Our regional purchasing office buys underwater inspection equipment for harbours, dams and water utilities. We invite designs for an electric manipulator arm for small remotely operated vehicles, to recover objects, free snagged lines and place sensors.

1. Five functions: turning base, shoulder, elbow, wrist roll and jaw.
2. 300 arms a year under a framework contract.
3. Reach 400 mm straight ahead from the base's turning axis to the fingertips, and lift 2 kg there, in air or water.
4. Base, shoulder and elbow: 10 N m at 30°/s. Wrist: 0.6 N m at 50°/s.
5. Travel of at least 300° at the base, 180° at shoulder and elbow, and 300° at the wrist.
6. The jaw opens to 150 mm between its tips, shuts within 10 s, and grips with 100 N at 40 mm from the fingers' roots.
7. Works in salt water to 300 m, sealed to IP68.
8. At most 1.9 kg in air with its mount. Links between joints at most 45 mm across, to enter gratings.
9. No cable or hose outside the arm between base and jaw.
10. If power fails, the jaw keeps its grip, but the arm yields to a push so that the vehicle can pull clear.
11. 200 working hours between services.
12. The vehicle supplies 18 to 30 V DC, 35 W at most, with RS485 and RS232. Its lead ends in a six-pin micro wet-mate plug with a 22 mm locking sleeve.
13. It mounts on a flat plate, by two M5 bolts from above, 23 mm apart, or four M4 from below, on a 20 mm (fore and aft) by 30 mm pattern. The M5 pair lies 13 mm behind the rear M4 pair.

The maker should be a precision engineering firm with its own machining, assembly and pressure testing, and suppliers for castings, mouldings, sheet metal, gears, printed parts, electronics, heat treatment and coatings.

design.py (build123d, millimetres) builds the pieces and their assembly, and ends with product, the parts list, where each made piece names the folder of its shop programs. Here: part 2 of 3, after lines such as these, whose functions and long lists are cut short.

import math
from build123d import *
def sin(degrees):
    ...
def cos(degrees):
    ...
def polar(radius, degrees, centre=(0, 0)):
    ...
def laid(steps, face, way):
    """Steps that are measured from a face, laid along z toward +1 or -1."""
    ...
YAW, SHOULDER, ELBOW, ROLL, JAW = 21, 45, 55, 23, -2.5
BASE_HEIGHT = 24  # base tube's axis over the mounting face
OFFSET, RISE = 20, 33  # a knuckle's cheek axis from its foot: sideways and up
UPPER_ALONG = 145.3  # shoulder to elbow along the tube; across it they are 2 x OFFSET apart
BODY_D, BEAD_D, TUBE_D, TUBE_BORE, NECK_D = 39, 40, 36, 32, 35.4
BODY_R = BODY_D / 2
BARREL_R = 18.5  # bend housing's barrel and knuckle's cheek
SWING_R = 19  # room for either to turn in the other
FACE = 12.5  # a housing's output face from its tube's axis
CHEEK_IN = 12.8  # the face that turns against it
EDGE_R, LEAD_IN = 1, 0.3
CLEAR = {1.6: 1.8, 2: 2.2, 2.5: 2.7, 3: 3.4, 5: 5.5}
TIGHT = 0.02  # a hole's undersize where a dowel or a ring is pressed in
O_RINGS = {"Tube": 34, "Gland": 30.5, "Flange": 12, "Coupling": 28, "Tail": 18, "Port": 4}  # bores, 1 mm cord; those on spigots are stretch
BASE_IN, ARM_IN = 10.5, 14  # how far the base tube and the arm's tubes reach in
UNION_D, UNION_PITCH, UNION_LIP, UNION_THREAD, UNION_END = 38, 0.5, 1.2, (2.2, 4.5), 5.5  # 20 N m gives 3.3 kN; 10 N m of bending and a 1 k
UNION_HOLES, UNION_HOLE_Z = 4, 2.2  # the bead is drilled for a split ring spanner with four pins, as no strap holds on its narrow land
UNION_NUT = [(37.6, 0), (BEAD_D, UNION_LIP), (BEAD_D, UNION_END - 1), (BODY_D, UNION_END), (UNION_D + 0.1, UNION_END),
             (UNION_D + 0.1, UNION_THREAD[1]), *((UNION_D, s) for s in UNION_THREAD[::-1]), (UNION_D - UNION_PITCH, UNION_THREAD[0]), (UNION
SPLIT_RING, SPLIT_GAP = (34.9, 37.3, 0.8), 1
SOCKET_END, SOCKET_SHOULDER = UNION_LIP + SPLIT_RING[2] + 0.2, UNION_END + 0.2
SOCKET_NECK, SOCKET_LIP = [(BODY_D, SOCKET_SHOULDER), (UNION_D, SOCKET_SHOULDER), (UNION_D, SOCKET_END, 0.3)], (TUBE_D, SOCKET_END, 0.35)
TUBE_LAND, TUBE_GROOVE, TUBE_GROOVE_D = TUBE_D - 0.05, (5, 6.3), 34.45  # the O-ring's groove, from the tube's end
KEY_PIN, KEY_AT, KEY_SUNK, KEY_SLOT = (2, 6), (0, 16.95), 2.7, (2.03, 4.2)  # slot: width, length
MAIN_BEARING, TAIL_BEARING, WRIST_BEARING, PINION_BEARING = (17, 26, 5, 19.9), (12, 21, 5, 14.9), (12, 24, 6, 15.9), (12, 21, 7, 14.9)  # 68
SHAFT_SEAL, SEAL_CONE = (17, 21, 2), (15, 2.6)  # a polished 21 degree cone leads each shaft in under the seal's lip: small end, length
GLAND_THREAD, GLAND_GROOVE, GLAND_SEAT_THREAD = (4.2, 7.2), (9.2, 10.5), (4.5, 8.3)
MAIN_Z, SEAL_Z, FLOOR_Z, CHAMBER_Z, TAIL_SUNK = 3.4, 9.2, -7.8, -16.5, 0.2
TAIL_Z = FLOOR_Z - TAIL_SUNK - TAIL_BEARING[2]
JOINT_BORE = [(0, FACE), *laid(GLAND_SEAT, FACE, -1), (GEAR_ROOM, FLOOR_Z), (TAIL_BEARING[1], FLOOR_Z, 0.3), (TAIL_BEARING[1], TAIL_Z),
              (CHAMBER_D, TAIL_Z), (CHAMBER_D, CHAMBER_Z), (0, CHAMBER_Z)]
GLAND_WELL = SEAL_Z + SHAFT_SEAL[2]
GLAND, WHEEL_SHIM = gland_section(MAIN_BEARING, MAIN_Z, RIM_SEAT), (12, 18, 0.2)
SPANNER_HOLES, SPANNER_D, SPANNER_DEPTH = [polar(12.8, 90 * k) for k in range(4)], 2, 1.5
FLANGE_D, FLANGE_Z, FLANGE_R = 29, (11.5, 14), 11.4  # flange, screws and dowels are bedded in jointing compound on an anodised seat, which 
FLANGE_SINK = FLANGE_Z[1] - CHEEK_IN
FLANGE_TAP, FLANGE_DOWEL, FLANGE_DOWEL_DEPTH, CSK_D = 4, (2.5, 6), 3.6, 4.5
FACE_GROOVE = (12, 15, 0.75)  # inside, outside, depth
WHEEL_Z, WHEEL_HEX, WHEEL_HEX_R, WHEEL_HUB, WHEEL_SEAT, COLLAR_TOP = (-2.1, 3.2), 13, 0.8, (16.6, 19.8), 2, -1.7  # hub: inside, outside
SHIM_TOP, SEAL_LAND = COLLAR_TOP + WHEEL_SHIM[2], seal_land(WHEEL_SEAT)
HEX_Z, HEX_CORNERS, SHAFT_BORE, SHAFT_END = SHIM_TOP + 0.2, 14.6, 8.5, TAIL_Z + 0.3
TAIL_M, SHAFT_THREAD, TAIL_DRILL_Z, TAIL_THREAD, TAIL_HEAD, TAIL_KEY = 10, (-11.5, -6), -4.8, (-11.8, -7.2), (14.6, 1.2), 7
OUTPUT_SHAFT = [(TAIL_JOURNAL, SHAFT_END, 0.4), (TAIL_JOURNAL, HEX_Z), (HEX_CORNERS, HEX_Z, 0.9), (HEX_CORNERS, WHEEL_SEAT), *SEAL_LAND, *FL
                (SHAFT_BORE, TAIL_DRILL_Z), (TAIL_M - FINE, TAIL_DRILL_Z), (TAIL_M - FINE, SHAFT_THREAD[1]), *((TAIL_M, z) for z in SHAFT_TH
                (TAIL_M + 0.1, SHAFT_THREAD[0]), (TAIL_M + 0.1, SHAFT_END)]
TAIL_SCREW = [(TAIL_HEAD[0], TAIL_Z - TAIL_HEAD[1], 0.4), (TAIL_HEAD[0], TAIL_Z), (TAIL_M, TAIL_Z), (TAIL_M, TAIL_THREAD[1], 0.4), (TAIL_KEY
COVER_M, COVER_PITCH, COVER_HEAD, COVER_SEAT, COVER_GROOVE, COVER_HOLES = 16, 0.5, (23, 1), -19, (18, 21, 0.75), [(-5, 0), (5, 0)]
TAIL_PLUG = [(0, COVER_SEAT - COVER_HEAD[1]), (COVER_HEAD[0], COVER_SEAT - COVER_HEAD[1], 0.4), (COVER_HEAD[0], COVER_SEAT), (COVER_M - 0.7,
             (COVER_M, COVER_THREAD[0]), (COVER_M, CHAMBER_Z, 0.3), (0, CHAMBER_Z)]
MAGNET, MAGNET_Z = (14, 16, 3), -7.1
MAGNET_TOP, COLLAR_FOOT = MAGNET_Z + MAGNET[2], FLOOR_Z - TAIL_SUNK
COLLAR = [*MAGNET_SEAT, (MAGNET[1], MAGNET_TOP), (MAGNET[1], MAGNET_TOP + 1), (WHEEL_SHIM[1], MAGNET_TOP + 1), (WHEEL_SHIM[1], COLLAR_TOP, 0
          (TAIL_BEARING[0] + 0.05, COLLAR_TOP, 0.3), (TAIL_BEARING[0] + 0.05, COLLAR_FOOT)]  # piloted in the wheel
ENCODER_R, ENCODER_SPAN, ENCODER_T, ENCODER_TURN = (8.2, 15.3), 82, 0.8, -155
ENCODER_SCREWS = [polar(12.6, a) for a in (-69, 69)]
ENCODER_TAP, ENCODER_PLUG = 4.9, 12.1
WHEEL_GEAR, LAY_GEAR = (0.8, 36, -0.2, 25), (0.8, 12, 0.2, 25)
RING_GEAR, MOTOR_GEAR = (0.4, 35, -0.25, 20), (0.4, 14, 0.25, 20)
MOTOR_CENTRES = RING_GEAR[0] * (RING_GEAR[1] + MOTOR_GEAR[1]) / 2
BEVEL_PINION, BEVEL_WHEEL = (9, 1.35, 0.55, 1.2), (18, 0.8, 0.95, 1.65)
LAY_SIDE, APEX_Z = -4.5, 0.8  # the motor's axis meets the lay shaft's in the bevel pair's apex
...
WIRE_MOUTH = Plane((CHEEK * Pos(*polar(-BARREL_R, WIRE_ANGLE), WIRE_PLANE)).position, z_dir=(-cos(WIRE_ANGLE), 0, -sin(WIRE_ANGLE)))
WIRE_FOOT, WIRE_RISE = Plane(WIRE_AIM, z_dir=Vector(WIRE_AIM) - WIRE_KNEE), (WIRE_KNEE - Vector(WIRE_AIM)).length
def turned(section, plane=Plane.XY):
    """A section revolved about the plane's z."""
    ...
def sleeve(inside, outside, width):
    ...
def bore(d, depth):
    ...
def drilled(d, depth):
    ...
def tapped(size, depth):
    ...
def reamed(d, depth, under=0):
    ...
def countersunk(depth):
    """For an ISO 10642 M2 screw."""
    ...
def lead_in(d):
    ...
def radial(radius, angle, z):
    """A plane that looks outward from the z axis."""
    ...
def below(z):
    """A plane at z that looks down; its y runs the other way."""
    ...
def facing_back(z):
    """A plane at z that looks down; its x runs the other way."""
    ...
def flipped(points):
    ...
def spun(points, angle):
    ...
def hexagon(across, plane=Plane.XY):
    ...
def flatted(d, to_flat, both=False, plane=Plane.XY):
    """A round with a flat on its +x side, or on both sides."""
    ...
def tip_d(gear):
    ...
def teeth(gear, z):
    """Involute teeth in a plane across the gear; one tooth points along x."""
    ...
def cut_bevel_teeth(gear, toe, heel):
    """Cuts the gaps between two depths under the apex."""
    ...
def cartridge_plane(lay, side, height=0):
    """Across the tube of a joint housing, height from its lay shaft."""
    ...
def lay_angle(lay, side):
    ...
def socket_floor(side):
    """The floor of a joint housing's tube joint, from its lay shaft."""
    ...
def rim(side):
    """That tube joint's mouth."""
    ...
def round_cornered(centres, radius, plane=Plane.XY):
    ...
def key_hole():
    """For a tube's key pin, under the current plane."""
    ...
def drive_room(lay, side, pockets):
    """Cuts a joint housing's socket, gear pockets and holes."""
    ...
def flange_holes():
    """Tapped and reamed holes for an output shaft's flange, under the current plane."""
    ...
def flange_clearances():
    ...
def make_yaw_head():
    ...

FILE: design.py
def make_bend_housing():
    mouth, touch = BEND_LAY + rim(OFFSET), polar(BARREL_R, 90 + FLAT_ANGLE)
    crest = polar((OFFSET - touch[1]) / sin(FLAT_ANGLE), FLAT_ANGLE, touch)
    relief = polar(SWING_R, RELIEF_ANGLE)
    with BuildPart() as housing:
        with BuildSketch(Plane.XY.offset(-BODY_R)):
            Circle(BARREL_R)
            Polygon(touch, (0, 0), *HOUSING_NECK, crest, align=None)
            fillet(vertices().sort_by_distance((*HOUSING_NECK[0], 0))[0], 2 * HEEL_R)
        extrude(amount=BODY_R + FACE)
        fillet([e for e in housing.faces().sort_by(Axis.Z)[0].edges() if e.center().Y < OFFSET - 0.1], HEEL_R)
        with BuildPart() as socket:
            add(turned([(0, -2 * BODY_D), (BODY_D, -2 * BODY_D), *laid([*SOCKET_NECK, (0, SOCKET_END)], mouth, -1)], cartridge_plane(0, OFFSET)))
            split(bisect_by=Plane(touch, z_dir=(*polar(1, FLAT_ANGLE - 90), 0)))
            fillet(socket.edges().filter_by(GeomType.ELLIPSE), EDGE_R)
            with BuildSketch():
                Circle(BARREL_R)
                Polygon(polar(BODY_D, 90 + FLAT_ANGLE), (0, 0), (0, -1), (2 * mouth, -1), (2 * mouth, 2 * mouth), align=None)
            extrude(amount=BODY_D, both=True, mode=Mode.INTERSECT)
        with BuildSketch(Plane.XY.offset(FACE)):
            Circle(SWING_R)
            Polygon(relief, polar(BODY_D, RELIEF_ANGLE + 90, relief), (-BODY_D, 0), (0, 0), align=None)
        extrude(amount=BODY_R, mode=Mode.SUBTRACT)
        add(turned(JOINT_BORE), mode=Mode.SUBTRACT)
        drive_room(BEND_LAY, OFFSET, BEND_POCKETS)
        with Locations(below(-BODY_R)):  # the tail plug's seat
            bore(COVER_HEAD[0] + 0.2, BODY_R + COVER_SEAT)
            bore(COVER_M, BODY_R + CHAMBER_Z)
        with Locations((0, 0, COVER_SEAT)):
            add(sleeve(*COVER_GROOVE), mode=Mode.SUBTRACT)
    return housing.part


def make_knuckle():
    axis = (OFFSET, RISE)
    touch, back = polar(BARREL_R, SLOPE_NORMAL, axis), polar(SWING_R, BACK_NORMAL, axis)
    toe = polar((touch[1] - 1) / cos(180 - SLOPE_NORMAL), SLOPE_NORMAL + 90, touch)
    under, between = RISE - BARREL_R, BACK_NORMAL - SLOPE_NORMAL
    ridge = polar((BARREL_R - RIDGE_R + 0.03 - (SWING_R + RIDGE_R) * cos(between)) / sin(between), BACK_NORMAL - 90, polar(RIDGE_R, BACK_NORMAL, back))
    with BuildPart() as knuckle:
        with BuildSketch(Plane.XY.offset(FOOT_Z)):
            Circle(BODY_R)
            Rectangle(OFFSET + BODY_R, BODY_D, align=(Align.MIN, Align.CENTER))
        extrude(amount=RISE + BODY_R)
        with BuildSketch(Plane.XZ):
            with Locations(axis):
                Circle(BARREL_R)
            Polygon(toe, (CHEEK_RUNOUT, toe[1]), (CHEEK_RUNOUT, under), (OFFSET, under), axis, touch, align=None)
        extrude(amount=BODY_D, both=True, mode=Mode.INTERSECT)
        fillet(knuckle.edges().filter_by(GeomType.ELLIPSE).sort_by(SortBy.LENGTH)[-1], CHEEK_EDGE)  # runs on round the cheek
        with Locations((0, 0, FOOT_Z)):
            Box(BODY_D, BODY_D, under - FOOT_Z, align=(Align.MIN, Align.CENTER, Align.MIN))
        for side, top in ((-BODY_D, under), (-CHEEK_IN, 2 * RISE)):  # the foot is round but for the cheek
            with BuildSketch():
                with Locations((0, side)):
                    Rectangle(2 * BODY_D, 2 * BODY_D, align=Align.MIN)
                Circle(BODY_R, mode=Mode.SUBTRACT)
            extrude(amount=top, mode=Mode.SUBTRACT)
        with BuildPart():
            with BuildSketch(Plane.XZ):
                with Locations((BODY_R, under)):
                    Rectangle(2 * CHEEK_BLEND, 2 * CHEEK_BLEND)
                with Locations((BODY_R + CHEEK_BLEND, under - CHEEK_BLEND)):
                    Circle(CHEEK_BLEND, mode=Mode.SUBTRACT)
            revolve(axis=Axis.Z, revolution_arc=-90)
            with Locations((0, -BODY_R, 0)):
                Box(BODY_D, BODY_R - CHEEK_IN, RISE, align=Align.MIN, mode=Mode.INTERSECT)
        with BuildSketch(Plane.XZ.offset(CHEEK_IN)):
            with Locations(axis):
                Circle(SWING_R)
            Polygon(back, axis, (OFFSET, 2 * RISE), polar(BODY_R, SLOPE_NORMAL, ridge), ridge, polar(-RIDGE_R, BACK_NORMAL, ridge), align=None)
            with Locations(ridge):
                Circle(RIDGE_R, mode=Mode.SUBTRACT)
        extrude(amount=-BODY_D, mode=Mode.SUBTRACT)
        add(turned(FOOT_BORE), mode=Mode.SUBTRACT)
        with Locations(below(FOOT_DEPTH)), Locations(*flipped(CLOCK_DOWELS)):
            reamed(CLOCK_DOWEL[0], CLOCK_DEPTH, TIGHT)
        with BuildSketch(Plane.XY.offset(FOOT_DEPTH)):
            end, width, floor = WIRE_POCKET
            SlotCenterPoint(Vector(end) / 2, end, width)
        extrude(amount=floor - FOOT_DEPTH, mode=Mode.SUBTRACT)
        with Locations(CHEEK * Rot(0, 0, WIRE_ANGLE) * below(CHEEK_IN).location):
            bore(FLANGE_D, FLANGE_SINK)
            bore(WIRE_WELL[0], WIRE_WELL[1] - CHEEK_IN)
            with Locations((0, 0, -FLANGE_SINK)):
                flange_holes()
        with Locations(WIRE_MOUTH):
            drilled(WIRE_D, BARREL_R + WIRE_RUN)
            bore(PLUG[0], PLUG_SINK + PLUG[1])
        with Locations(WIRE_FOOT):
            bore(*WIRE_SPOT)
            drilled(WIRE_D, WIRE_RISE)
    return knuckle.part


def make_wire_way_plug():
    with BuildPart() as plug:
        add(turned(WIRE_PLUG))
    return plug.part


def ring_groove(depth):
    """The split ring's groove, from the end of a tube that reaches so far into its joint."""
    return depth - UNION_LIP - SPLIT_RING[2], depth - UNION_LIP + 0.1


def tube_section(length, depth):
    ring = ring_groove(depth)
    end = [(TUBE_BORE, 0, 0.2), (TUBE_LAND, 0, 0.3), (TUBE_LAND, TUBE_GROOVE[0]), *((TUBE_GROOVE_D, s) for s in TUBE_GROOVE), (TUBE_LAND, TUBE_GROOVE[1]),
           (TUBE_LAND, ring[0]), *((SPLIT_RING[0] - 0.1, s) for s in ring), (TUBE_D, ring[1])]
    return [*end, *laid(end, length, -1)[::-1]]


def tube(length, depth):
    with BuildPart() as body:
        add(turned(tube_section(length, depth)))
        with BuildSketch(Plane.XZ), Locations((0, 0), (0, length)):
            SlotOverall(2 * KEY_SLOT[1], KEY_SLOT[0], rotation=90)
        extrude(amount=-TUBE_D, mode=Mode.SUBTRACT)
    return body.part


def make_base_tube():
    return tube(BASE_TUBE, BASE_IN)


def make_upper_tube():
    return tube(UPPER_TUBE, ARM_IN)


def make_forearm_tube():
    return tube(FOREARM_TUBE, ARM_IN)


def make_union_nut():
    with BuildPart() as nut:
        add(turned(UNION_NUT))
        with Locations(*(radial(BEAD_D / 2, 360 * k / UNION_HOLES, UNION_HOLE_Z) for k in range(UNION_HOLES))):
            bore(SPANNER_D, (BEAD_D - TUBE_D) / 2)
    return nut.part


def make_half_ring():
    inside, outside, thick = SPLIT_RING
    with BuildPart() as ring:
        with BuildSketch():
            Circle(outside / 2)
            Circle(inside / 2, mode=Mode.SUBTRACT)
            with Locations((SPLIT_GAP / 2, 0)):
                Rectangle(outside, outside, align=(Align.MIN, Align.CENTER), mode=Mode.INTERSECT)
        extrude(amount=thick)
    return ring.part


def make_rear_cap():
    with BuildPart() as cap:
        add(turned(REAR_CAP))
        with Locations(below(CAP_FLOOR[1])), Locations(*flipped(TRAY_SCREWS)):
            tapped(2.5, TRAY_TAP)
        with Locations(radial(BODY_R, 0, PORT_Z)):
            bore(PORT_SPOT, BODY_R - PORT_SEAT)
            bore(PORT_GROOVE[0], BODY_R - PORT_SEAT + PORT_GROOVE[1])
            bore(4, BODY_R - CAP_INNER[0] / 2 + 1)
        with Locations(facing_back(BASE_IN)):
            key_hole()
        with BuildSketch(Plane.XZ):
            SlotCenterPoint((0, CAP_PILOT[1]), (0, PILOT_SLOT[1]), PILOT_SLOT[0])
        extrude(amount=BODY_R, mode=Mode.SUBTRACT)
    return cap.part


def make_lock_ring():
    with BuildPart() as ring:
        add(turned(LOCK_RING))
        with Locations(*(radial(BODY_R, a, LOCK_RING_H / 2) for a in (0, 180))):
            bore(*LOCK_HOLE)  # for a pin spanner
    return ring.part


def make_wedge_bracket():
    with BuildPart() as wedge:
        with BuildSketch(Plane.XY.offset(-BASE_HEIGHT)):
            with Locations(((WEDGE_FOOT + WEDGE_LENGTH) / 2, 0)):
                RectangleRounded(WEDGE_LENGTH - WEDGE_FOOT, BODY_D, WEDGE_CORNER)
        extrude(amount=BASE_HEIGHT)
        add(turned([(0, 0), (BODY_D, 0, 0.3), (BODY_D, WEDGE_LENGTH - WEDGE_CORNER), (0, WEDGE_LENGTH - WEDGE_CORNER)], Plane.YZ))
        with BuildSketch(Plane.XZ):
            toe = (WEDGE_LENGTH, WEDGE_TOE - BASE_HEIGHT)
            rise = Vector(WEDGE_CREST, BODY_R) - Vector(toe)
            Polygon(Vector(toe) - rise / 10, (2 * WEDGE_LENGTH, BODY_D), Vector(toe) + rise * 1.2, align=None)
        extrude(amount=BODY_D, both=True, mode=Mode.SUBTRACT)
        fillet(wedge.faces().filter_by(GeomType.PLANE).filter_by(lambda f: f.normal_at().Z > 0.5).sort_by(SortBy.AREA)[-1].edges(), EDGE_R)
        with Locations(Plane((0, 0, 0), z_dir=(-1, 0, 0))):
            bore(MOUNT_THREAD - MOUNT_PITCH, WEDGE_LENGTH)  # the supply lead's plug goes in here
            bore(MOUNT_THREAD, WEDGE_THREAD)
        with Locations(*WEDGE_BOLTS):
            bore(CLEAR[5], BASE_HEIGHT)
            bore(WEDGE_SEAT[0], BASE_HEIGHT - WEDGE_SEAT[1])
        with Locations(below(-BASE_HEIGHT)), Locations(*WEDGE_TAPS):
            tapped(4, WEDGE_TAP)
        fillet(wedge.edges().sort_by_distance((WEDGE_FOOT, 0, -BODY_R))[0], WEDGE_BLEND)  # runs out on the foot's corners
        with Locations(below(-BASE_HEIGHT)), Locations((LOCATING_X, 0)):
            bore(LOCATING_PIN[0] - TIGHT, LOCATING_HOLE)
            lead_in(LOCATING_PIN[0] - TIGHT)
    return wedge.part


def make_wrist_housing():
    with BuildPart() as housing:
        add(turned(WRIST_HOUSING))
        with Locations(Plane.XY.offset(WEB_FACE)):
            with Locations(*spun(ENCODER_SCREWS, WRIST_ENCODER_TURN)):
                tapped(2.5, ENCODER_TAP)
            with Locations(STOP_PIN_AT):
                reamed(STOP_PIN[0], STOP_SUNK, TIGHT)
            key_hole()
    return housing.part


def make_nose_cap():
    with BuildPart() as cap:
        add(turned(NOSE_CAP))
        with Locations(below(CHASSIS_Z[1])):
            with Locations(*CHASSIS_SCREWS):
                tapped(3, CHASSIS_TAP)
            with Locations(*flipped(CHASSIS_DOWELS)):
                reamed(KEY_PIN[0], KEY_SUNK, TIGHT)
            with Locations((-MOTOR_CENTRES, 0)):
                reamed(STUB_BUSH[1], STUB_BUSH[2] + 0.3)
        with Locations(facing_back(CHASSIS_Z[1])):
            key_hole()
        with Locations(Plane.XY.offset(NOSE_END)), Locations(*HEAD_SCREWS):
            tapped(2, HEAD_TAP)
    return cap.part


def make_notched_ring():
    with BuildPart() as ring:
        add(turned(NOTCHED_RING))
        with BuildSketch(Plane.XY.offset(NOTCH[2])):
            with PolarLocations(BODY_R, NOTCHES, start_angle=180 / NOTCHES):
                RectangleRounded(2 * NOTCH[1], NOTCH[0], 1)
        extrude(amount=RING_H - NOTCH[2], mode=Mode.SUBTRACT)
        with Locations(*(radial(BODY_R, 360 * k / RING_SETS, RING_SET_Z) for k in range(RING_SETS))):
            bore(2, BODY_R - RING_BORE / 2 + 0.2)
    return ring.part

# ---- Joint stack
def gland_of(section):
    with BuildPart() as gland:
        add(turned(section))
        with Locations(Plane.XY.offset(GLAND_WELL)), Locations(*SPANNER_HOLES):
            bore(SPANNER_D, SPANNER_DEPTH)
    return gland.part


def make_gland():
    return gland_of(GLAND)


def make_wrist_gland():
    return gland_of(WRIST_GLAND)


def make_output_shaft():
    with BuildPart() as shaft:
        add(turned(OUTPUT_SHAFT))
        flange_clearances()
        with BuildSketch(Plane.XY.offset(HEX_Z)):
            Circle(SHAFT_SEAL[0] / 2)
            RegularPolygon((WHEEL_HEX - 0.04) / 2, 6, major_radius=False, mode=Mode.SUBTRACT)
        extrude(amount=WHEEL_SEAT - HEX_Z, mode=Mode.SUBTRACT)
    return shaft.part


def make_tail_screw():
    with BuildPart() as screw:
        add(turned(TAIL_SCREW))
        extrude(hexagon(TAIL_KEY + 0.04), amount=CHAMBER_Z, mode=Mode.SUBTRACT)
    return screw.part


def make_tail_plug():
    with BuildPart() as plug:
        add(turned(TAIL_PLUG))
        with Locations(below(COVER_SEAT - COVER_HEAD[1])), Locations(*COVER_HOLES):
            bore(SPANNER_D, SPANNER_DEPTH)
    return plug.part


def wheel_bore(across):
    """A hexagon whose corners are rounded against cracks in the quench."""
    with BuildSketch() as opening:
        add(hexagon(across))
        fillet(opening.vertices(), WHEEL_HEX_R)
    return opening.sketch


def make_output_wheel():
    with BuildPart() as wheel:
        extrude(teeth(WHEEL_GEAR, WHEEL_Z[0]), amount=WHEEL_Z[1] - WHEEL_Z[0], dir=(0, 0, 1))
        with Locations((0, 0, MAIN_Z)):
            Cylinder(WHEEL_HUB[1] / 2, MAIN_Z - WHEEL_Z[1], align=DOWN)
            bore(WHEEL_HUB[0], MAIN_Z - WHEEL_SEAT)
        with Locations((0, 0, SHIM_TOP)):
            bore(WHEEL_SHIM[1] + 0.1, SHIM_TOP - WHEEL_Z[0])
        extrude(wheel_bore(WHEEL_HEX), amount=WHEEL_HEX, both=True, mode=Mode.SUBTRACT)
        with Locations((0, 0, WHEEL_SEAT)):
            Cone(0, WHEEL_HEX / 2 + 0.3, WHEEL_HEX / 2 + 0.3, align=DOWN, mode=Mode.SUBTRACT)
    return wheel.part


def make_magnet_collar():
    with BuildPart() as collar:
        add(turned(COLLAR))
    return collar.part


def make_wrist_collar():
    with BuildPart() as collar:
        add(turned(WRIST_COLLAR))
        extrude(hexagon(COLLAR_HEX), amount=COLLAR_FOOT, mode=Mode.INTERSECT)
    return collar.part


def make_coupling():
    with BuildPart() as coupling:
        add(turned(COUPLING))
        with Locations(Rot(0, 0, COUPLING_TURN) * below(FLANGE_SINK).location):
            flange_holes()
        with Locations(Plane.XY.offset(SPIGOT_Z)), Locations(*CLOCK_HOLES):
            reamed(CLOCK_DOWEL[0] + 0.02, CLOCK_DEPTH)
    return coupling.part


# ---- Drive cartridge
def frame_section(floor):
    return [(0, floor), (TUBE_LAND, floor, 0.3), (TUBE_LAND, floor + FRAME_FLANGE), (MOUNT_D, floor + FRAME_FLANGE), (MOUNT_D, FRAME_BACK, 0.3), (0, FRAME_BACK)]


def cheek(underside, root, widths):
    """An eye for the lay pin, with flanks that run from its round end to its root."""
    left, right = (math.degrees(math.atan2(root, width) - math.acos(CHEEK_END_R / math.hypot(root, width))) for width in widths)
    with BuildSketch(Plane((LAY_SIDE, underside + CHEEK_T, 0), x_dir=(1, 0, 0), z_dir=(0, -1, 0))) as flat:
        Circle(CHEEK_END_R)
        Polygon(polar(CHEEK_END_R, right), (widths[1], root), (-widths[0], root), polar(CHEEK_END_R, 180 - left), align=None)
        Circle(CHEEK_EYE / 2, mode=Mode.SUBTRACT)
    return flat.sketch


def frame_on(floor):
    """The frame that holds the bevel pinion's bearing and the lay pin, for a socket with this floor."""
    with BuildPart() as frame:
        add(turned(frame_section(floor)))
        with BuildSketch(Plane.XY.offset(HOOD_Z)):
            with Locations(MOTOR_AT):
                Circle(BOSS_D / 2)
            with Locations((0, UPPER_CHEEK)):
                Rectangle(TUBE_D, TUBE_D, align=(Align.CENTER, Align.MIN), mode=Mode.INTERSECT)
        extrude(amount=floor - HOOD_Z)
        if floor > PINION_HEEL:
            with Locations((*MOTOR_AT, PINION_HEEL)):
                Cylinder(BOSS_D / 2, floor - PINION_HEEL, align=UP)
        else:
            with BuildSketch(Plane.XY.offset(floor)), Locations((LAY_SIDE, WINDOW_Z)):
                SlotOverall(*WHEEL_WINDOW)
            extrude(amount=PINION_HEEL - floor, mode=Mode.SUBTRACT)
        extrude(cheek(LOWER_CHEEK, floor, LOWER_ROOT), amount=CHEEK_T)
        extrude(cheek(UPPER_CHEEK, HOOD_Z, UPPER_ROOT), amount=CHEEK_T)
        extrude(round_cornered(WIRE_NOTCH, NOTCH_R), amount=FRAME_BACK, dir=(0, 0, 1), mode=Mode.SUBTRACT)
        with BuildSketch():
            SlotCenterPoint((0, KEY_AT[1] + KEY_PIN[0]), KEY_AT, KEY_SLOT[0])
        extrude(amount=floor + FRAME_FLANGE, mode=Mode.SUBTRACT)
        with Locations(Plane.XY.offset(FRAME_BACK)):
            with Locations(MOTOR_AT):
                for d, depth in FRAME_BORES:
                    bore(d, FRAME_BACK - depth)
                lead_in(PINION_BEARING[1])
            with Locations(*FRAME_SCREWS):
                bore(CLEAR[2], FRAME_BACK - floor)
            with Locations(*MOUNT_SCREWS):
                tapped(2, MOUNT_TAP)
            with Locations(FRAME_DOWEL_AT):
                reamed(FRAME_DOWEL[0], FRAME_DOWEL_SUNK, TIGHT)
    return frame.part


def make_yaw_frame():
    return frame_on(YAW_FLOOR)


def make_gear_frame():
    return frame_on(BEND_FLOOR)


def driver_outline(plane, length=DRIVER[0]):
    """A driver board's outline, which its shelf shares."""
    with BuildSketch(plane) as flat:
        Rectangle(length, DRIVER[1], align=(Align.MIN, Align.CENTER))
        with Locations((DRIVER_NOTCH[0], -DRIVER[1] / 2)):
            RectangleRounded(DRIVER_NOTCH[1], 2 * DRIVER_NOTCH[2], 2.2, mode=Mode.SUBTRACT)
    return flat.sketch


SHELF_TOP = Plane((SHELF[1], 0, SHELF_END), x_dir=(0, 0, -1), z_dir=(1, 0, 0))


def make_motor_mount():
    thick, relief = MOUNT_FACE - FRAME_BACK, PINION_END + RING_RELIEF[1] - FRAME_BACK
    with BuildPart() as mount:
        with Locations((0, 0, MOUNT_FACE)):
            Cylinder(MOUNT_D / 2, thick, align=DOWN)
        extrude(round_cornered(WIRE_NOTCH, NOTCH_R), amount=MOUNT_FACE, dir=(0, 0, 1), mode=Mode.SUBTRACT)
        with Locations(Plane.XY.offset(MOUNT_FACE)):
            for places, d in ((FRAME_SCREWS + MOUNT_SCREWS, CLEAR[2]), ([MOTOR_AT], MOTOR_BOSS[0] + 0.05)):
                with Locations(*places):
                    bore(d, thick)
        with BuildSketch(Plane.XY.offset(FRAME_BACK)):
            SlotCenterPoint(FRAME_DOWEL_AT, MOUNT_SLOT_ENDS[1], MOUNT_SLOT[0])
        extrude(amount=thick, mode=Mode.SUBTRACT)
        with Locations(below(FRAME_BACK)), Locations(*flipped([MOTOR_AT])):
            bore(PINION_BEARING[1] + 0.02, PINION_END - FRAME_BACK)
            bore(RING_RELIEF[0], relief)
            with Locations(*flipped(MOTOR_SCREWS)):
                bore(MOTOR_SPOT, relief)
                with Locations((0, 0, -relief)):
                    countersunk(thick)
        extrude(driver_outline(SHELF_TOP, SHELF_END - MOUNT_FACE), amount=SHELF[0] - SHELF[1])
        with Locations(SHELF_TOP), Locations(*DRIVER_SCREWS):
            bore(2, SHELF[1] - SHELF[0])
    return mount.part


def drive_socket(plane=Plane.XY):
    """The bevel pinion's bore for the gear motor's flatted shaft."""
    shaft, over_flat, _ = MOTOR_SHAFT
    return flatted(shaft + 0.04, over_flat - shaft / 2 + 0.02, plane=plane)


def make_bevel_pinion():
    shaft, over_flat, _ = MOTOR_SHAFT
    with BuildPart() as pinion:
        add(turned(BEVEL_PINION_BLANK))
        cut_bevel_teeth(BEVEL_PINION, PINION_TOE - 0.1, PINION_HEEL)
        extrude(drive_socket(Plane.XY.offset(-PINION_END)), amount=DRIVE_SOCKET, mode=Mode.SUBTRACT)
        with Locations(below(-PINION_END)):
            drilled(2 * over_flat - shaft, DRIVE_SOCKET + 0.3)  # chip room for the broach
    return pinion.part


def make_bevel_wheel():
    with BuildPart() as wheel:
        add(turned(BEVEL_WHEEL_BLANK))
        extrude(wheel_bore(LAY_HEX), amount=-BEVEL_BACK, mode=Mode.SUBTRACT)
        cut_bevel_teeth(BEVEL_WHEEL, BEVEL_TOP - 0.1, BEVEL_BACK - 1)
    return wheel.part


def make_lay_pinion():
    with BuildPart() as pinion:
        extrude(teeth(LAY_GEAR, LAY_TEETH[0]), amount=LAY_TEETH[1] - LAY_TEETH[0], dir=(0, 0, 1))
        with BuildSketch(Plane.XY.offset(LAY_ENDS[0])):
            add(hexagon(LAY_HEX - 0.04))
            Circle(LAY_CORNERS / 2, mode=Mode.INTERSECT)
        extrude(amount=LAY_TEETH[0] - LAY_ENDS[0])
        with Locations((0, 0, LAY_ENDS[1])):
            Cylinder(LAY_HUB / 2, LAY_ENDS[1] - LAY_TEETH[1], align=DOWN)
        Hole(LAY_BORE / 2)
    return pinion.part


# ---- Wrist and jaw drives
def make_wrist_shaft():
    with BuildPart() as shaft:
        add(turned(WRIST_SHAFT))
        flange_clearances()
        with Locations((0, 0, CHEEK_IN - STOP_Z)), GridLocations(0, STUB_FLATS + 2, 1, 2):
            Box(STUB_D, 2, STUB_END - STOP_Z, align=DOWN, mode=Mode.SUBTRACT)
    return shaft.part


def make_stop_ring():
    with BuildPart() as ring:
        with BuildSketch() as flat:
            Circle(STOP_HUB / 2)
            Rectangle(STOP_LUG, STOP_REACH, align=(Align.CENTER, Align.MIN))
            fillet(flat.vertices().group_by(Axis.Y)[-2], 1.5)
            Circle(STOP_REACH, mode=Mode.INTERSECT)
            add(flatted(STUB_D + 0.2, STUB_FLATS / 2 + 0.1, both=True), mode=Mode.SUBTRACT)
        extrude(amount=STOP_T)
    return ring.part


def make_lead_guard():
    with BuildPart() as guard:
        add(turned(LEAD_GUARD))
        with Locations((0, 0, GUARD_ARCH)):
            Box(TUBE_D, TUBE_D, GUARD_ARCH, align=(Align.CENTER, Align.MIN, Align.MAX), mode=Mode.SUBTRACT)
        with BuildSketch(Plane.XY.offset(WEB_FACE)):
            Polygon((0, 0), *(polar(TUBE_D, bearing) for bearing in GUARD_GROOVE), align=None)
            Circle(GUARD_BORE / 2 + GUARD_WALL, mode=Mode.SUBTRACT)
        extrude(amount=GUARD_TOP - WEB_FACE, mode=Mode.SUBTRACT)
        with Locations((*STOP_PIN_AT, GUARD_LID)):
            bore(STOP_PIN[0] + 0.4, GUARD_LID - WEB_FACE)  # the stop pin keeps it from turning
        with Locations((MOTOR_CENTRES, 0, GUARD_TOP)):
            bore(SMALL_MOTOR[0] + 1, GUARD_TOP - STOP_Z - STOP_T)
    return guard.part


def wrist_gear_blank(pilot):
    return [(tip_d(RING_GEAR), 0), (tip_d(RING_GEAR), WRIST_GEAR_W, TOOTH_LEAD_IN), (pilot, WRIST_GEAR_W), (pilot, 0)]


def make_wrist_gear():
    with BuildPart() as gear:
        extrude(teeth(RING_GEAR, 0), amount=WRIST_GEAR_W, dir=(0, 0, 1))
        add(turned([(d + 0.1 * bool(d), *rest) for d, *rest in wrist_gear_blank(0)]), mode=Mode.INTERSECT)
        extrude(flatted(STUB_D + 0.04, STUB_FLATS / 2 + 0.02, both=True), amount=WRIST_GEAR_W, mode=Mode.SUBTRACT)
    return gear.part


def pinion_blank(outside):
    (hub, back), (stub, length) = PINION_HUB, PINION_STUB
    return [(0, -back), (hub, -back), (hub, 0), (outside, 0), (outside, PINION_W), (stub, PINION_W), (stub, PINION_W + length, 0.3), (0, PINION_W + length)]


def make_motor_pinion():
    shaft, over_flat = SMALL_SHAFT
    with BuildPart() as pinion:
        extrude(teeth(MOTOR_GEAR, 0), amount=PINION_W, dir=(0, 0, 1))
        add(turned(pinion_blank(PINION_HUB[0] - 0.2)))
        extrude(flatted(shaft + 0.04, over_flat - shaft / 2 + 0.02, plane=Plane.XY.offset(-PINION_HUB[1])), amount=PINION_SOCKET, mode=Mode.SUBTRACT)
        with Locations(below(-PINION_HUB[1])), Locations(((over_flat - shaft) / 2, 0)):
            drilled(over_flat, PINION_SOCKET + 0.1)  # chip room for the broach
    return pinion.part


def make_pinion_cap():
    with BuildPart() as cap:
        add(turned(PINION_CAP))
        split(bisect_by=Plane.YZ.offset(-CAP_FLAT))  # the wrist gear reaches in from this side
        with Locations(Plane.XY.offset(CAP_TOP)), Locations(*SMALL_SCREWS):
            bore(CLEAR[1.6], CAP_TOP)
            bore(3.2, CAP_TOP - CAP_SCREW_Z)
    return cap.part


CHASSIS_TOP = Plane((0, CHASSIS[1] / 2, CHASSIS_BOARD_Z), x_dir=(0, 0, 1), z_dir=(0, 1, 0))


def lead_window(across, along):
    """The wrist motor's lead leaves by the top, the jaw motor's by the underside."""
    way = math.copysign(1, across)
    return Plane((across, way * CHASSIS[1] / 2, along), z_dir=(0, way, 0))


def make_chassis():
    rear, front = CHASSIS_Z
    with BuildPart() as chassis:
        for start, end, high in ((rear, front - CHASSIS_FLANGE, CHASSIS[1]), (front - CHASSIS_FLANGE, front, BODY_D)):
            with BuildSketch(Plane.XY.offset(start)):
                Circle(CHASSIS_D / 2)
                Rectangle(CHASSIS[0], high, mode=Mode.INTERSECT)
            extrude(amount=end - start)
        with Locations(Plane.XY.offset(front)):
            bore(CHASSIS_BORE, front - ROD_STOP)
            bore(THRUST[1], front - THRUST_Z)
            bore(NUT_ROOM, front - NUT_Z + 0.2)
            for places, d in ((CHASSIS_SCREWS, CLEAR[3]), (CHASSIS_DOWELS, KEY_PIN[0] + 0.02)):
                with Locations(*places):
                    bore(d, CHASSIS_FLANGE)
            for side, d, floor in ((1, MOTOR_BORE, WRIST_MOTOR_Z), (-1, PINION_ROOM, THRUST_Z)):
                with Locations((side * MOTOR_CENTRES, 0)):
                    bore(d, front - floor)
                    bore(SMALL_BOSS[0] + 0.05, front - floor + MOTOR_WALL)
                    with Locations(*SMALL_SCREWS):
                        bore(CLEAR[1.6], front - floor + MOTOR_WALL)
        with Locations(below(rear)):
            bore(CHASSIS_BORE, BUS_WELL)
            with Locations((MOTOR_CENTRES, 0)):
                bore(SMALL_MOTOR[0], MOTOR_WALL - CAP_SEAT)  # pilots the pinion's cap
            with Locations((-MOTOR_CENTRES, 0)):
                bore(MOTOR_BORE, JAW_MOTOR_Z - rear)
        with BuildSketch(Plane.XZ), Locations((0, BUS_WINDOW[0])):
            SlotOverall(BUS_WINDOW[2], BUS_WINDOW[1])
        extrude(amount=CHASSIS[1], both=True, mode=Mode.SUBTRACT)
        with Locations(*(lead_window(*place) for place in LEAD_WINDOWS)):
            bore(LEAD_WINDOW_D, CHASSIS[1] / 3)
        with PolarLocations(0, 2), Locations(CHASSIS_TOP), Locations(*DRIVER_SCREWS):
            bore(2, CHASSIS[1] / 4)
    return chassis.part


def make_drive_nut():
    with BuildPart() as nut:
        extrude(teeth(RING_GEAR, NUT_Z), amount=NUT_W, dir=(0, 0, 1))
        Hole(THRUST[0] / 2, NUT_END)
        add(turned(DRIVE_NUT))
    return nut.part


def make_guide_bush():
    with BuildPart() as bush:
        add(turned(GUIDE_BUSH))
    return bush.part


def make_push_rod():
    with BuildPart() as rod:
        add(turned(PUSH_ROD))
        with Locations((0, 0, -ROD_FLAT[1])), GridLocations(0, ROD_FLAT[0] + ROD_D, 1, 2):
            Box(2 * ROD_D, ROD_D, 2 * ROD_FLAT[1], align=UP, mode=Mode.SUBTRACT)
        with BuildSketch(Plane.XZ):
            Rectangle(2 * ROD_EYE, ROD_EYE, align=(Align.CENTER, Align.MIN))
            Circle(ROD_EYE / 2, mode=Mode.SUBTRACT)
            Circle(CROSS_D / 2 + 0.015)
        extrude(amount=ROD_D, both=True, mode=Mode.SUBTRACT)
    return rod.part


# ---- Jaw
def make_jaw_head():
    front = HEAD_Z[1]
    with BuildPart() as head:
        add(turned(JAW_HEAD))
        with BuildSketch(Plane.XY.offset(HEAD_FLOOR)):
            RectangleRounded(*HEAD_POCKET)
        extrude(amount=front - HEAD_FLOOR, mode=Mode.SUBTRACT)
        with Locations((0, 0, GAP_FLOOR)):
            Box(HEAD_GAP, BEAD_D, BODY_D, align=UP, mode=Mode.SUBTRACT)
        for side, thick in ((1, FORK_ROOT_T), (-1, BLADE_T)):
            with Locations((side * BODY_R, 0, SLOT_FLOOR)):
                Box(BODY_D, thick + FINGER_PLAY, BODY_D, align=UP, mode=Mode.SUBTRACT)
            with Locations(Plane((side * PIVOT[0], -BODY_R, PIVOT[1]), z_dir=(0, -1, 0))):
                bore(PIN_D, BODY_D)
                bore(PIVOT_SPOT, BODY_R - PIVOT_SEAT)
        with Locations(Plane.XY.offset(front)), Locations(*HEAD_SCREWS):
            bore(*HEAD_SCREW_SINK)
            bore(CLEAR[2], front - HEAD_Z[0])
    return head.part


def scallops():
    """Centres of the serrations along the gripping edge."""
    edge = Edge.make_three_point_arc(*FINGER_GRIP)
    count = int(edge.length / SCALLOP_PITCH) - 1
    places = [edge.position_at((k + 1) * SCALLOP_PITCH / edge.length) for k in range(count)]
    return [tuple(p + (edge.arc_center - p).normalized() * (SCALLOP_D / 2 - SCALLOP_DEPTH))[:2] for p in places]


def finger_outline(lug):
    end = (SLOT_END, SLOT_AHEAD)
    with BuildSketch() as flat:
        with BuildLine():
            ThreePointArc(polar(FINGER_HUB, 255), polar(FINGER_HUB, 290), polar(FINGER_HUB, 328))
            ThreePointArc(polar(FINGER_HUB, 328), *FINGER_BACK)
            ThreePointArc(FINGER_BACK[1], *FINGER_TIP)
            Line(FINGER_TIP[1], FINGER_GRIP[0])
            ThreePointArc(*FINGER_GRIP)
            Polyline(FINGER_GRIP[2], FINGER_LUG[0], polar(lug, 112, end))
            ThreePointArc(polar(lug, 112, end), polar(lug, 180, end), polar(*LUG_HEEL, end))
            Polyline(polar(*LUG_HEEL, end), *FINGER_LUG[1:], polar(FINGER_HUB, 255))
        make_face()
        for x, y, d in [(0, 0, PIN_D), *FINGER_HOLES]:
            with Locations((x, y)):
                Circle(d / 2, mode=Mode.SUBTRACT)
        with Locations(*scallops()):
            Circle(SCALLOP_D / 2, mode=Mode.SUBTRACT)
        SlotCenterPoint(((SLOT_START + SLOT_END) / 2, SLOT_AHEAD), end, SLOT_W, mode=Mode.SUBTRACT)
    return flat.sketch


def make_forked_finger():
    gap = BLADE_T + 0.4
    with BuildPart() as finger:
        extrude(finger_outline(FORK_LUG_R), amount=FORK_ROOT_T / 2, both=True)
        with Locations(Rot(0, 0, ROOT_NORMAL)):
            with Locations((ROOT_EDGE, 0, FORK_T / 2 + 1), (ROOT_EDGE, 0, -FORK_T / 2 - 1)):
                Box(100, 200, 2, align=(Align.MIN, Align.CENTER, Align.CENTER), mode=Mode.SUBTRACT)
            with Locations((FORK_FLOOR, 0)):
                Box(100, 100, gap, align=(Align.MAX, Align.CENTER, Align.CENTER), mode=Mode.SUBTRACT)
        floor = Vector(TIP_FLOOR[1]) - Vector(TIP_FLOOR[0])
        with Locations(Plane(TIP_FLOOR[1], x_dir=floor, z_dir=(0, 0, 1))):
            Box(3 * floor.length, floor.length, gap, align=(Align.CENTER, Align.MIN, Align.CENTER), mode=Mode.SUBTRACT)  # the other finger's tip passes through
    return finger.part

def make_blade_finger():
    edge = Vector(FINGER_TIP[1]) - Vector(FINGER_GRIP[0])
    with BuildPart() as finger:
        extrude(finger_outline(BLADE_LUG_R), amount=BLADE_T / 2, both=True)
        with BuildSketch(), Locations((SLIT_AT[0] - SLIT_R, SLIT_AT[1])):
            SlotCenterToCenter(2 * SLIT_R, 2 * SLIT_R)
        extrude(amount=SLIT / 2, both=True, mode=Mode.SUBTRACT)
        with BuildSketch(Plane(FINGER_GRIP[0], x_dir=(0, 0, 1), z_dir=edge)), Locations((BLADE_T / 2, 0), (-BLADE_T / 2, 0)):
            RegularPolygon(TIP_BEVEL, 4)
        extrude(amount=2 * edge.length, both=True, mode=Mode.SUBTRACT)
    return finger.part


def make_pivot_pin():
    top = PIVOT_PIN[-1][1]
    with BuildPart() as pin:
        add(turned(PIVOT_PIN))
        extrude(hexagon(HEX_KEY, Plane.XY.offset(top)), amount=-HEX_DEPTH, mode=Mode.SUBTRACT)
    return pin.part


def make_cross_pin():
    with BuildPart() as pin:
        add(turned(CROSS_PIN))
    return pin.part


def make_pin_cap():
    with BuildPart() as cap:
        add(turned(PIN_CAP))
        extrude(hexagon(HEX_KEY, Plane.XY.offset(CAP_Z[2])), amount=-HEX_DEPTH, mode=Mode.SUBTRACT)
    return cap.part


# ---- Boards and their tray
def driver_plate(thick):
    with BuildPart() as plate:
        extrude(driver_outline(Plane.XY), amount=thick)
        with Locations(*DRIVER_SCREWS):
            Hole(CLEAR[2] / 2)
    return plate.part


def make_driver_board():
    return driver_plate(DRIVER[2])


def make_driver_pad():
    return driver_plate(PAD_T)


def make_encoder_board():
    inner, outer = ENCODER_R
    with BuildPart() as board:
        with BuildSketch():
            Circle(outer)
            Circle(inner, mode=Mode.SUBTRACT)
            Polygon((0, 0), *(polar(2 * outer, a) for a in (-ENCODER_SPAN, 0, ENCODER_SPAN)), align=None, mode=Mode.INTERSECT)
        extrude(amount=ENCODER_T)
        with Locations(*ENCODER_SCREWS):
            Hole(CLEAR[2.5] / 2)
    return board.part


def base_plate(thick):
    with BuildPart() as plate:
        Box(*BASE_BOARD[:2], thick, align=(Align.MIN, Align.CENTER, Align.MIN))
        with Locations(*BASE_BOARD_SCREWS):
            Hole(CLEAR[2] / 2)
    return plate.part


def make_base_board():
    return base_plate(BASE_BOARD[2])


def make_base_pad():
    return base_plate(PAD_T)


def make_tray():
    knee = TRAY_LENGTH - 2 * TRAY_T
    with BuildPart() as tray:
        with BuildSketch(Plane.XZ) as side:
            Polygon((0, 0), (0, -TRAY_T), (TRAY_LENGTH - TRAY_T, -TRAY_T), (TRAY_LENGTH - TRAY_T, TRAY_FOOT[1] - TRAY_TOP), (TRAY_LENGTH, TRAY_FOOT[1] - TRAY_TOP), (TRAY_LENGTH, 0), align=None)
            fillet(side.vertices().sort_by_distance((TRAY_LENGTH, 0))[0], 2 * TRAY_T)
            fillet(side.vertices().sort_by_distance((TRAY_LENGTH - TRAY_T, -TRAY_T))[0], TRAY_T)
        extrude(amount=TRAY_FOOT[0] / 2, both=True)
        Box(knee - 0.5, TRAY_WIDE, TRAY_T, align=(Align.MIN, Align.CENTER, Align.MAX))
        with Locations(*BASE_BOARD_SCREWS):
            bore(2, TRAY_T)
        with Locations(Plane((TRAY_LENGTH, 0, -TRAY_TOP), x_dir=(0, 1, 0), z_dir=(1, 0, 0))), Locations(*TRAY_SCREWS):
            bore(CLEAR[2.5], TRAY_T)
    return tray.part


# ---- Bought parts
CAP_HEADS = {1.6: (3, 1.5), 2: (3.8, 1.5), 2.5: (4.5, 2), 3: (5.5, 2.5)}  # ISO 4762: head, key
BUTTON_HEADS = {2.5: (4.7, 1.4, 1.5), 4: (7.6, 2.2, 2.5)}  # ISO 7380: head, height, key


def screw(size, length, head, key):
    top = head[-1][1]
    with BuildPart() as body:
        add(turned([(0, -length), (size, -length, 0.12 * size), *head, (0, top)]))
        extrude(hexagon(key, Plane.XY.offset(top)), amount=-0.45 * size, mode=Mode.SUBTRACT)
    return body.part


def cap_screw(size, length):
    head, key = CAP_HEADS[size]
    return screw(size, length, [(size, 0), (head, 0), (head, size, 0.1 * size)], key)


def button_screw(size, length):
    head, high, key = BUTTON_HEADS[size]
    return screw(size, length, [(size, 0), (head, 0), (head, 0.15 * high), (0.9 * head, 0.4 * high), (0.72 * head, 0.72 * high), (0.42 * head, high)], key)


def countersunk_screw(length):
    return screw(2, length, [(2, -1.24), (CSK_D - 0.02, 0)], 1.3)


def set_screw(size, length):
    return screw(size, length, [(size, 0)], 0.45 * size)


def dowel(d, length):
    return turned([(0, 0), (d, 0, 0.1 * d), (d, length, 0.1 * d), (0, length)])


def pull_dowel(d, length):
    with BuildPart() as pin:
        add(dowel(d, length))
        with Locations(below(0)):
            tapped(*PULL_THREAD)
    return pin.part


def o_ring(inside):
    with BuildPart() as ring:
        Torus(inside / 2 + 0.5, 0.5)
    return ring.part


def bearing_rings(size):
    inside, outside, width, ring = size
    return sleeve(inside, ring, width), turned([(outside, 0, 0.3), (outside, width, 0.3), (ring + 0.5, width), (ring + 0.5, 0)])


def thrust_parts():
    """The washer that stands, and the cage with the washer that turns."""
    inside, outside, width = THRUST
    return sleeve(inside + 0.2, outside, 1), turned([(outside - 2, 1), (outside - 0.6, 1.6), (outside - 0.6, width - 1), (outside - 0.2, width - 1), (outside - 0.2, width), (inside, width), (inside, 1.6), (inside + 2, 1)])


def lip_seal(inside, outside, width):
    """The cup opens toward the water, at +z."""
    middle = (inside + outside) / 2
    return turned([(outside, 0), (outside, width), (middle + 0.6, width), (middle + 0.4, width / 2), (middle - 0.4, width / 2), (middle - 0.6, width), (inside - 0.2, width), (inside + 0.2, width / 2), (inside + 0.2, 0)])


def shim(inside, outside, thick):
    return sleeve(inside + 0.06, outside, thick)


def bus_joint():
    """A plug in its socket."""
    wide, thick, length = BUS_JOINT
    with BuildPart() as pair:
        Box(wide, thick, 0.6 * length, align=UP)
        Box(wide - 1.2, thick - 0.5, length, align=UP)
    return pair.part


def motor_case(size, boss, shaft_d, screws, thread, depth):
    """Planetary gearhead at the front face, z = 0, and the brushless motor behind it."""
    d, length = size
    with BuildPart() as case:
        add(turned([(0, -length), (d, -length, 0.4), (d, -0.48 * length), (d - 0.6, -0.47 * length), (d, -0.46 * length), (d, 0, 0.2), (boss[0], 0), boss,
                    (shaft_d + 0.06, boss[1]), (shaft_d + 0.06, -2 * shaft_d - 0.1), (0, -2 * shaft_d - 0.1)]))
        with Locations(*screws):
            bore(thread, depth)
    return case.part


def motor_shaft(d, over_flat, length, boss):
    with BuildPart() as shaft:
        extrude(flatted(d, over_flat - d / 2), amount=length)
        with Locations((0, 0, boss[1])):
            Cylinder(d / 2, boss[1] + 2 * d, align=DOWN)
    return shaft.part


BULKHEAD_STUB = 12.7


def bulkhead():
    with BuildPart() as plug:
        add(turned([(0, -BULKHEAD_STUB), (BULKHEAD_D, -BULKHEAD_STUB, 0.7), (BULKHEAD_D, 0), (15.5, 0), (15.5, 20, 0.8), (0, 20)]))
        extrude(hexagon(19), amount=6)
        with Locations((0, 0, 20)), PolarLocations(4.3, 6):
            Cylinder(1, 9, align=UP)
    return plug.part


def meshed(angle, toward, gear, pinion):
    """The turn of a pinion that lies toward a bearing from a gear, when the gear stands at angle."""
    return toward + 180 + (180 - gear[1] * (angle - toward)) / pinion[1]


def bevel_turn(wheel_angle):
    """The bevel pinion's turn about the tube when its wheel stands at that angle."""
    return (180 + BEVEL_WHEEL[0] * wheel_angle) / BEVEL_PINION[0] - 90


YAW_HEAD = Pos(0, 0, BASE_HEIGHT)
TURRET = YAW_HEAD * Pos(0, 0, CHEEK_IN) * Rot(0, 0, YAW)
SHOULDER_HOUSING = TURRET * CHEEK * Rot(0, 0, SHOULDER)
ELBOW_HOUSING = SHOULDER_HOUSING * Pos(UPPER_ALONG, 2 * OFFSET, 0) * Rot(0, 0, 180)
ELBOW_KNUCKLE = ELBOW_HOUSING * Rot(0, 0, ELBOW) * CHEEK.inverse()
WRIST = ELBOW_KNUCKLE * Rot(0, 180, 0)
FOREARM = WRIST * Rot(0, 0, ROLL)
HOUSINGS, KNUCKLES = [YAW_HEAD, SHOULDER_HOUSING, ELBOW_HOUSING], [TURRET, ELBOW_KNUCKLE]
LAYS = [(YAW_LAY, 0), (BEND_LAY, OFFSET), (BEND_LAY, OFFSET)]
SHAFT_TURNS = [YAW + COUPLING_TURN, WIRE_ANGLE - SHOULDER, WIRE_ANGLE + ELBOW]
LAY_TURNS = [meshed(turn, lay_angle(*lay), WHEEL_GEAR, LAY_GEAR) for turn, lay in zip(SHAFT_TURNS, LAYS)]
GLANDS = [*HOUSINGS, FOREARM * Pos(0, 0, CHEEK_IN) * Rot(0, 180, 0)]
SHAFTS = [*(h * Rot(0, 0, turn) for h, turn in zip(HOUSINGS, SHAFT_TURNS)), ELBOW_KNUCKLE * Pos(0, 0, -CHEEK_IN) * Rot(0, 0, COUPLING_TURN)]
COLLARS = [*HOUSINGS, WRIST * Pos(0, 0, WEB_FACE - FLOOR_Z)]
TAILS = [*(h * Pos(0, 0, TAIL_Z) for h in HOUSINGS), FOREARM * Pos(0, 0, WRIST_TAIL)]
ENCODERS = [*(h * Pos(0, 0, FLOOR_Z) * Rot(0, 0, lay_angle(*lay) + ENCODER_TURN) for h, lay in zip(HOUSINGS, LAYS)), FOREARM * Pos(0, 0, WEB_FACE) * Rot(0, 0, WRIST_ENCODER_TURN)]
CARTRIDGES = [h * cartridge_plane(*lay).location for h, lay in zip(HOUSINGS, LAYS)]
LAY_SHAFTS = [h * Pos(lay, side + LAY_SIDE, 0) * Rot(0, 0, turn) for h, (lay, side), turn in zip(HOUSINGS, LAYS, LAY_TURNS)]
PINIONS = [c * Pos(*MOTOR_AT) * Rot(0, 0, bevel_turn(turn)) for c, turn in zip(CARTRIDGES, LAY_TURNS)]
MOTORS = [c * Pos(*MOTOR_AT, MOUNT_FACE) * Rot(0, 180, 0) for c in CARTRIDGES]
REAR = CARTRIDGES[0] * Pos(0, 0, YAW_FLOOR + FRAME_FLANGE + BASE_TUBE - BASE_IN)
TRAY = Pos(REAR.position.X + CAP_FLOOR[1] - TRAY_LENGTH, 0, BASE_HEIGHT + TRAY_TOP)
WEDGE = Pos(REAR.position.X + CAP_BODY + LOCK_RING_H, 0, BASE_HEIGHT)
PORT = REAR * radial(PORT_SEAT, 0, PORT_Z).location
# The six tube joints, each from its mouth inward with its key pin toward +y: how far its tube reaches, and where the pin stands
SOCKETS = [*(c * Pos(0, 0, rim(side)) * Rot(0, 180, 0) for c, (_, side) in zip(CARTRIDGES, LAYS)), FOREARM * Pos(0, 0, WRIST_MOUTH) * Rot(0, 180, 0), FOREARM * Pos(0, 0, NOSE_MOUTH), REAR]
SOCKET_DEPTHS = [BASE_IN, ARM_IN, ARM_IN, ARM_IN, ARM_IN, BASE_IN]
SOCKET_FLOORS = [*(rim(side) - socket_floor(side) for _, side in LAYS), *SOCKET_DEPTHS[3:]]
RINGS = [k * Rot(0, 0, RING_TURN) for k in KNUCKLES]
RING_LOCKS = [r * radial(COUPLING_D / 2 + 3, 360 * k / RING_SETS, RING_SET_Z).location for r in RINGS for k in range(RING_SETS)]
RISE_WAY = (Vector(BUS_RISE[1]) - Vector(BUS_RISE[0])).normalized()
BUS_JOINTS = [k * Plane(Vector(BUS_RISE[0]) + RISE_WAY * 2.5, x_dir=Vector(0, 0, 1).cross(RISE_WAY), z_dir=RISE_WAY).location for k in KNUCKLES]
SHELVES = [*(c * SHELF_TOP.location for c in CARTRIDGES), *(FOREARM * Rot(0, 0, turn) * CHASSIS_TOP.location for turn in (0, 180))]
DRIVERS, MASTER = [shelf * Pos(0, 0, PAD_T) for shelf in SHELVES], TRAY * Pos(0, 0, PAD_T)
SMALL_MOTORS = [FOREARM * Pos(MOTOR_CENTRES, 0, WRIST_MOTOR_Z) * Rot(180, 0, 0), FOREARM * Pos(-MOTOR_CENTRES, 0, JAW_MOTOR_Z)]
SMALL_SHAFTS = [SMALL_MOTORS[0] * Rot(0, 0, -meshed(-ROLL, 0, RING_GEAR, MOTOR_GEAR)), SMALL_MOTORS[1] * Rot(0, 0, meshed(0, 180, RING_GEAR, MOTOR_GEAR))]
PINION_SEATS = [CAP_ROOM[1] - 0.2 - PINION_W, NUT_Z + (NUT_W - PINION_W) / 2 - JAW_MOTOR_Z]
STUB_BUSHES = [SMALL_MOTORS[0] * Pos(0, 0, CAP_TOP - STUB_BUSH[2]), FOREARM * Pos(-MOTOR_CENTRES, 0, CHASSIS_Z[1])]
THRUSTS = [FOREARM * Pos(0, 0, THRUST_Z), FOREARM * Pos(0, 0, GUIDE_Z[0]) * Rot(180, 0, 0)]
ROD = FOREARM * Pos(0, 0, PIVOT[1] + pin_ahead(JAW))
FINGERS = [FOREARM * Rot(0, 0, turn) * Pos(PIVOT[0], 0, PIVOT[1]) * Rot(0, JAW, 0) * Rot(90, 0, 0) for turn in (0, 180)]


def at(frame, *place):
    return list((frame * Pos(*place)).position)


def way(frame, x=0, y=0, z=0):
    return list(Vector(at(frame, x, y, z)) - frame.position)


def each(frames, points, z=0):
    return [frame * Pos(x, y, z) for frame in frames for x, y in points]


if __name__ == "__main__":
    housing, knuckle, coupling, ring, gland, shaft = make_bend_housing(), make_knuckle(), make_coupling(), make_notched_ring(), make_gland(), make_output_shaft()
    wheel, collar, frame, mount, bevel_pinion, bevel_wheel = make_output_wheel(), make_magnet_collar(), make_gear_frame(), make_motor_mount(), make_bevel_pinion(), make_bevel_wheel()
    lay_pinion, pinion, pivot_pin, pin_cap, driver, encoder = make_lay_pinion(), make_motor_pinion(), make_pivot_pin(), make_pin_cap(), make_driver_board(), make_encoder_board()
    union_nut, half_ring, wire_plug, pad, tail_screw, tail_plug = make_union_nut(), make_half_ring(), make_wire_way_plug(), make_driver_pad(), make_tail_screw(), make_tail_plug()
    main_rings, tail_rings, wrist_rings, pinion_rings = (bearing_rings(size) for size in (MAIN_BEARING, TAIL_BEARING, WRIST_BEARING, PINION_BEARING))
    motor, motor_output = motor_case(MOTOR, MOTOR_BOSS, MOTOR_SHAFT[0], MOTOR_SCREWS, 2, MOTOR_TAP), motor_shaft(*MOTOR_SHAFT, MOTOR_BOSS)
    small_motor = motor_case(SMALL_MOTOR, SMALL_BOSS, SMALL_SHAFT[0], SMALL_SCREWS, 1.6, SMALL_TAP)
    small_outputs = [motor_shaft(*SMALL_SHAFT, seat - PINION_HUB[1] + PINION_SOCKET, SMALL_BOSS) for seat in PINION_SEATS]
    sunk, short, thrust = countersunk_screw(6), cap_screw(2, 3), thrust_parts()
    assembly = Compound(children=[
        YAW_HEAD * make_yaw_head(),  # Yaw head-1
        CARTRIDGES[0] * Pos(0, 0, YAW_FLOOR + FRAME_FLANGE) * make_base_tube(),  # Base tube-1
        REAR * make_rear_cap(),  # Rear cap-1
        REAR * Pos(0, 0, CAP_BODY) * Rot(0, 0, LOCK_TURN) * make_lock_ring(),  # Lock ring-1
        WEDGE * make_wedge_bracket(),  # Wedge bracket-1
        *[place * knuckle for place in KNUCKLES],  # Knuckle
        *[place * WIRE_MOUTH.location * Pos(0, 0, -PLUG_SINK) * wire_plug for place in KNUCKLES],  # Wire way plug
        *[place * coupling for place in KNUCKLES],  # Coupling
        *[place * ring for place in RINGS],  # Notched ring
        *[place * housing for place in HOUSINGS[1:]],  # Bend housing
        *[place * tail_plug for place in HOUSINGS[1:]],  # Tail plug
        CARTRIDGES[1] * Pos(0, 0, BEND_FLOOR + FRAME_FLANGE) * make_upper_tube(),  # Upper tube-1
        FOREARM * make_wrist_housing(),  # Wrist housing-1
        FOREARM * Pos(0, 0, WEB_FACE) * make_forearm_tube(),  # Forearm tube-1
        *[place * union_nut for place in SOCKETS],  # Union nut
        *[place * Pos(0, 0, UNION_LIP) * Rot(0, 0, turn) * half_ring for place in SOCKETS for turn in (0, 180)],  # Half ring
        FOREARM * make_nose_cap(),  # Nose cap-1
        FOREARM * make_jaw_head(),  # Jaw head-1
        FINGERS[0] * make_forked_finger(),  # Forked finger-1
        FINGERS[1] * make_blade_finger(),  # Blade finger-1
        *[FOREARM * Pos(x, -PIVOT_SEAT, PIVOT[1]) * Rot(90, 0, 0) * pivot_pin for x in (PIVOT[0], -PIVOT[0])],  # Pivot pin
        ROD * make_push_rod(),  # Push rod-1
        ROD * Rot(90, 0, 0) * make_cross_pin(),  # Cross pin-1
        *[ROD * Rot(turn, 0, 0) * pin_cap for turn in (90, -90)],  # Pin cap
        *[place * gland for place in GLANDS[:3]],  # Gland
        *[place * shaft for place in SHAFTS[:3]],  # Output shaft
        *[place * wheel for place in SHAFTS[:3]],  # Output wheel
        *[place * collar for place in COLLARS[:3]],  # Magnet collar
        *[place * tail_screw for place in SHAFTS[:3]],  # Tail screw
        CARTRIDGES[0] * make_yaw_frame(),  # Yaw frame-1
        *[place * frame for place in CARTRIDGES[1:]],  # Gear frame
        *[place * mount for place in CARTRIDGES],  # Motor mount
        *[place * Rot(180, 0, 0) * bevel_pinion for place in PINIONS],  # Bevel pinion
        *[place * Pos(0, 0, APEX_Z) * bevel_wheel for place in LAY_SHAFTS],  # Bevel wheel
        *[place * lay_pinion for place in LAY_SHAFTS],  # Lay pinion
        GLANDS[3] * make_wrist_gland(),  # Wrist gland-1
        SHAFTS[3] * make_wrist_shaft(),  # Wrist shaft-1
        COLLARS[3] * make_wrist_collar(),  # Wrist collar-1
        WRIST * Pos(0, 0, STOP_Z) * make_stop_ring(),  # Stop ring-1
        WRIST * Pos(0, 0, STOP_Z + STOP_T) * make_wrist_gear(),  # Wrist gear-1
        *[place * Pos(0, 0, seat) * pinion for place, seat in zip(SMALL_SHAFTS, PINION_SEATS)],  # Motor pinion
        FOREARM * make_lead_guard(),  # Lead guard-1
        SMALL_MOTORS[0] * make_pinion_cap(),  # Pinion cap-1
        FOREARM * make_chassis(),  # Chassis-1
        FOREARM * make_drive_nut(),  # Drive nut-1
        FOREARM * make_guide_bush(),  # Guide bush-1
        TRAY * make_tray(),  # Tray-1
        TRAY * make_base_pad(),  # Base pad-1
        MASTER * make_base_board(),  # Base board-1
        *[place * pad for place in SHELVES],  # Driver pad
        *[place * driver for place in DRIVERS],  # Driver board
        *[place * encoder for place in ENCODERS],  # Encoder board
        *[place * motor for place in MOTORS],  # Joint motor
        *[place * Pos(0, 0, MOUNT_FACE) * Rot(180, 0, 0) * motor_output for place in PINIONS],  # Joint motor shaft
        SMALL_MOTORS[0] * small_motor,  # Wrist motor-1
        SMALL_SHAFTS[0] * small_outputs[0],  # Wrist motor shaft-1
        SMALL_MOTORS[1] * small_motor,  # Jaw motor-1
        SMALL_SHAFTS[1] * small_outputs[1],  # Jaw motor shaft-1
        *[place * Pos(0, 0, MAIN_Z) * main_rings[0] for place in HOUSINGS],  # Main bearing inner
        *[place * Pos(0, 0, MAIN_Z) * main_rings[1] for place in HOUSINGS],  # Main bearing outer
        FOREARM * Pos(0, 0, WRIST_STEP) * wrist_rings[0],  # Wrist bearing inner-1
        FOREARM * Pos(0, 0, WRIST_STEP) * wrist_rings[1],  # Wrist bearing outer-1
        *[place * tail_rings[0] for place in TAILS],  # Tail bearing inner
        *[place * tail_rings[1] for place in TAILS],  # Tail bearing outer
        *[place * Pos(0, 0, PINION_SHOULDER) * pinion_rings[0] for place in PINIONS],  # Pinion bearing inner
        *[place * Pos(0, 0, PINION_SHOULDER) * pinion_rings[1] for place in PINIONS],  # Pinion bearing outer
        *[place * thrust[0] for place in THRUSTS],  # Thrust bearing seat
        *[place * thrust[1] for place in THRUSTS],  # Thrust bearing runner
        *[place * sleeve(*STUB_BUSH) for place in STUB_BUSHES],  # Pinion bush
        *[place * Pos(0, 0, MAGNET_Z) * sleeve(*MAGNET) for place in COLLARS],  # Encoder magnet
        *[place * Pos(0, 0, COLLAR_TOP) * shim(*WHEEL_SHIM) for place in HOUSINGS],  # Preload shim
        *[place * Pos(0, 0, LOWER_CHEEK + CHEEK_T) * shim(*LAY_SHIM) for place in LAY_SHAFTS],  # Lay shim
        *[place * Pos(0, 0, SEAL_Z) * lip_seal(*SHAFT_SEAL) for place in GLANDS],  # Shaft seal
        FOREARM * Pos(0, 0, NOSE_END - ROD_SEAL[2]) * lip_seal(*ROD_SEAL),  # Rod seal-1
        *[place * Pos(0, 0, depth - sum(TUBE_GROOVE) / 2) * o_ring(O_RINGS["Tube"]) for place, depth in zip(SOCKETS, SOCKET_DEPTHS)],  # Tube O-ring
        *[place * Pos(0, 0, sum(GLAND_GROOVE) / 2) * o_ring(O_RINGS["Gland"]) for place in GLANDS],  # Gland O-ring
        *[place * Pos(0, 0, FLANGE_Z[1] - FACE_GROOVE[2] / 2) * o_ring(O_RINGS["Flange"]) for place in SHAFTS],  # Flange O-ring
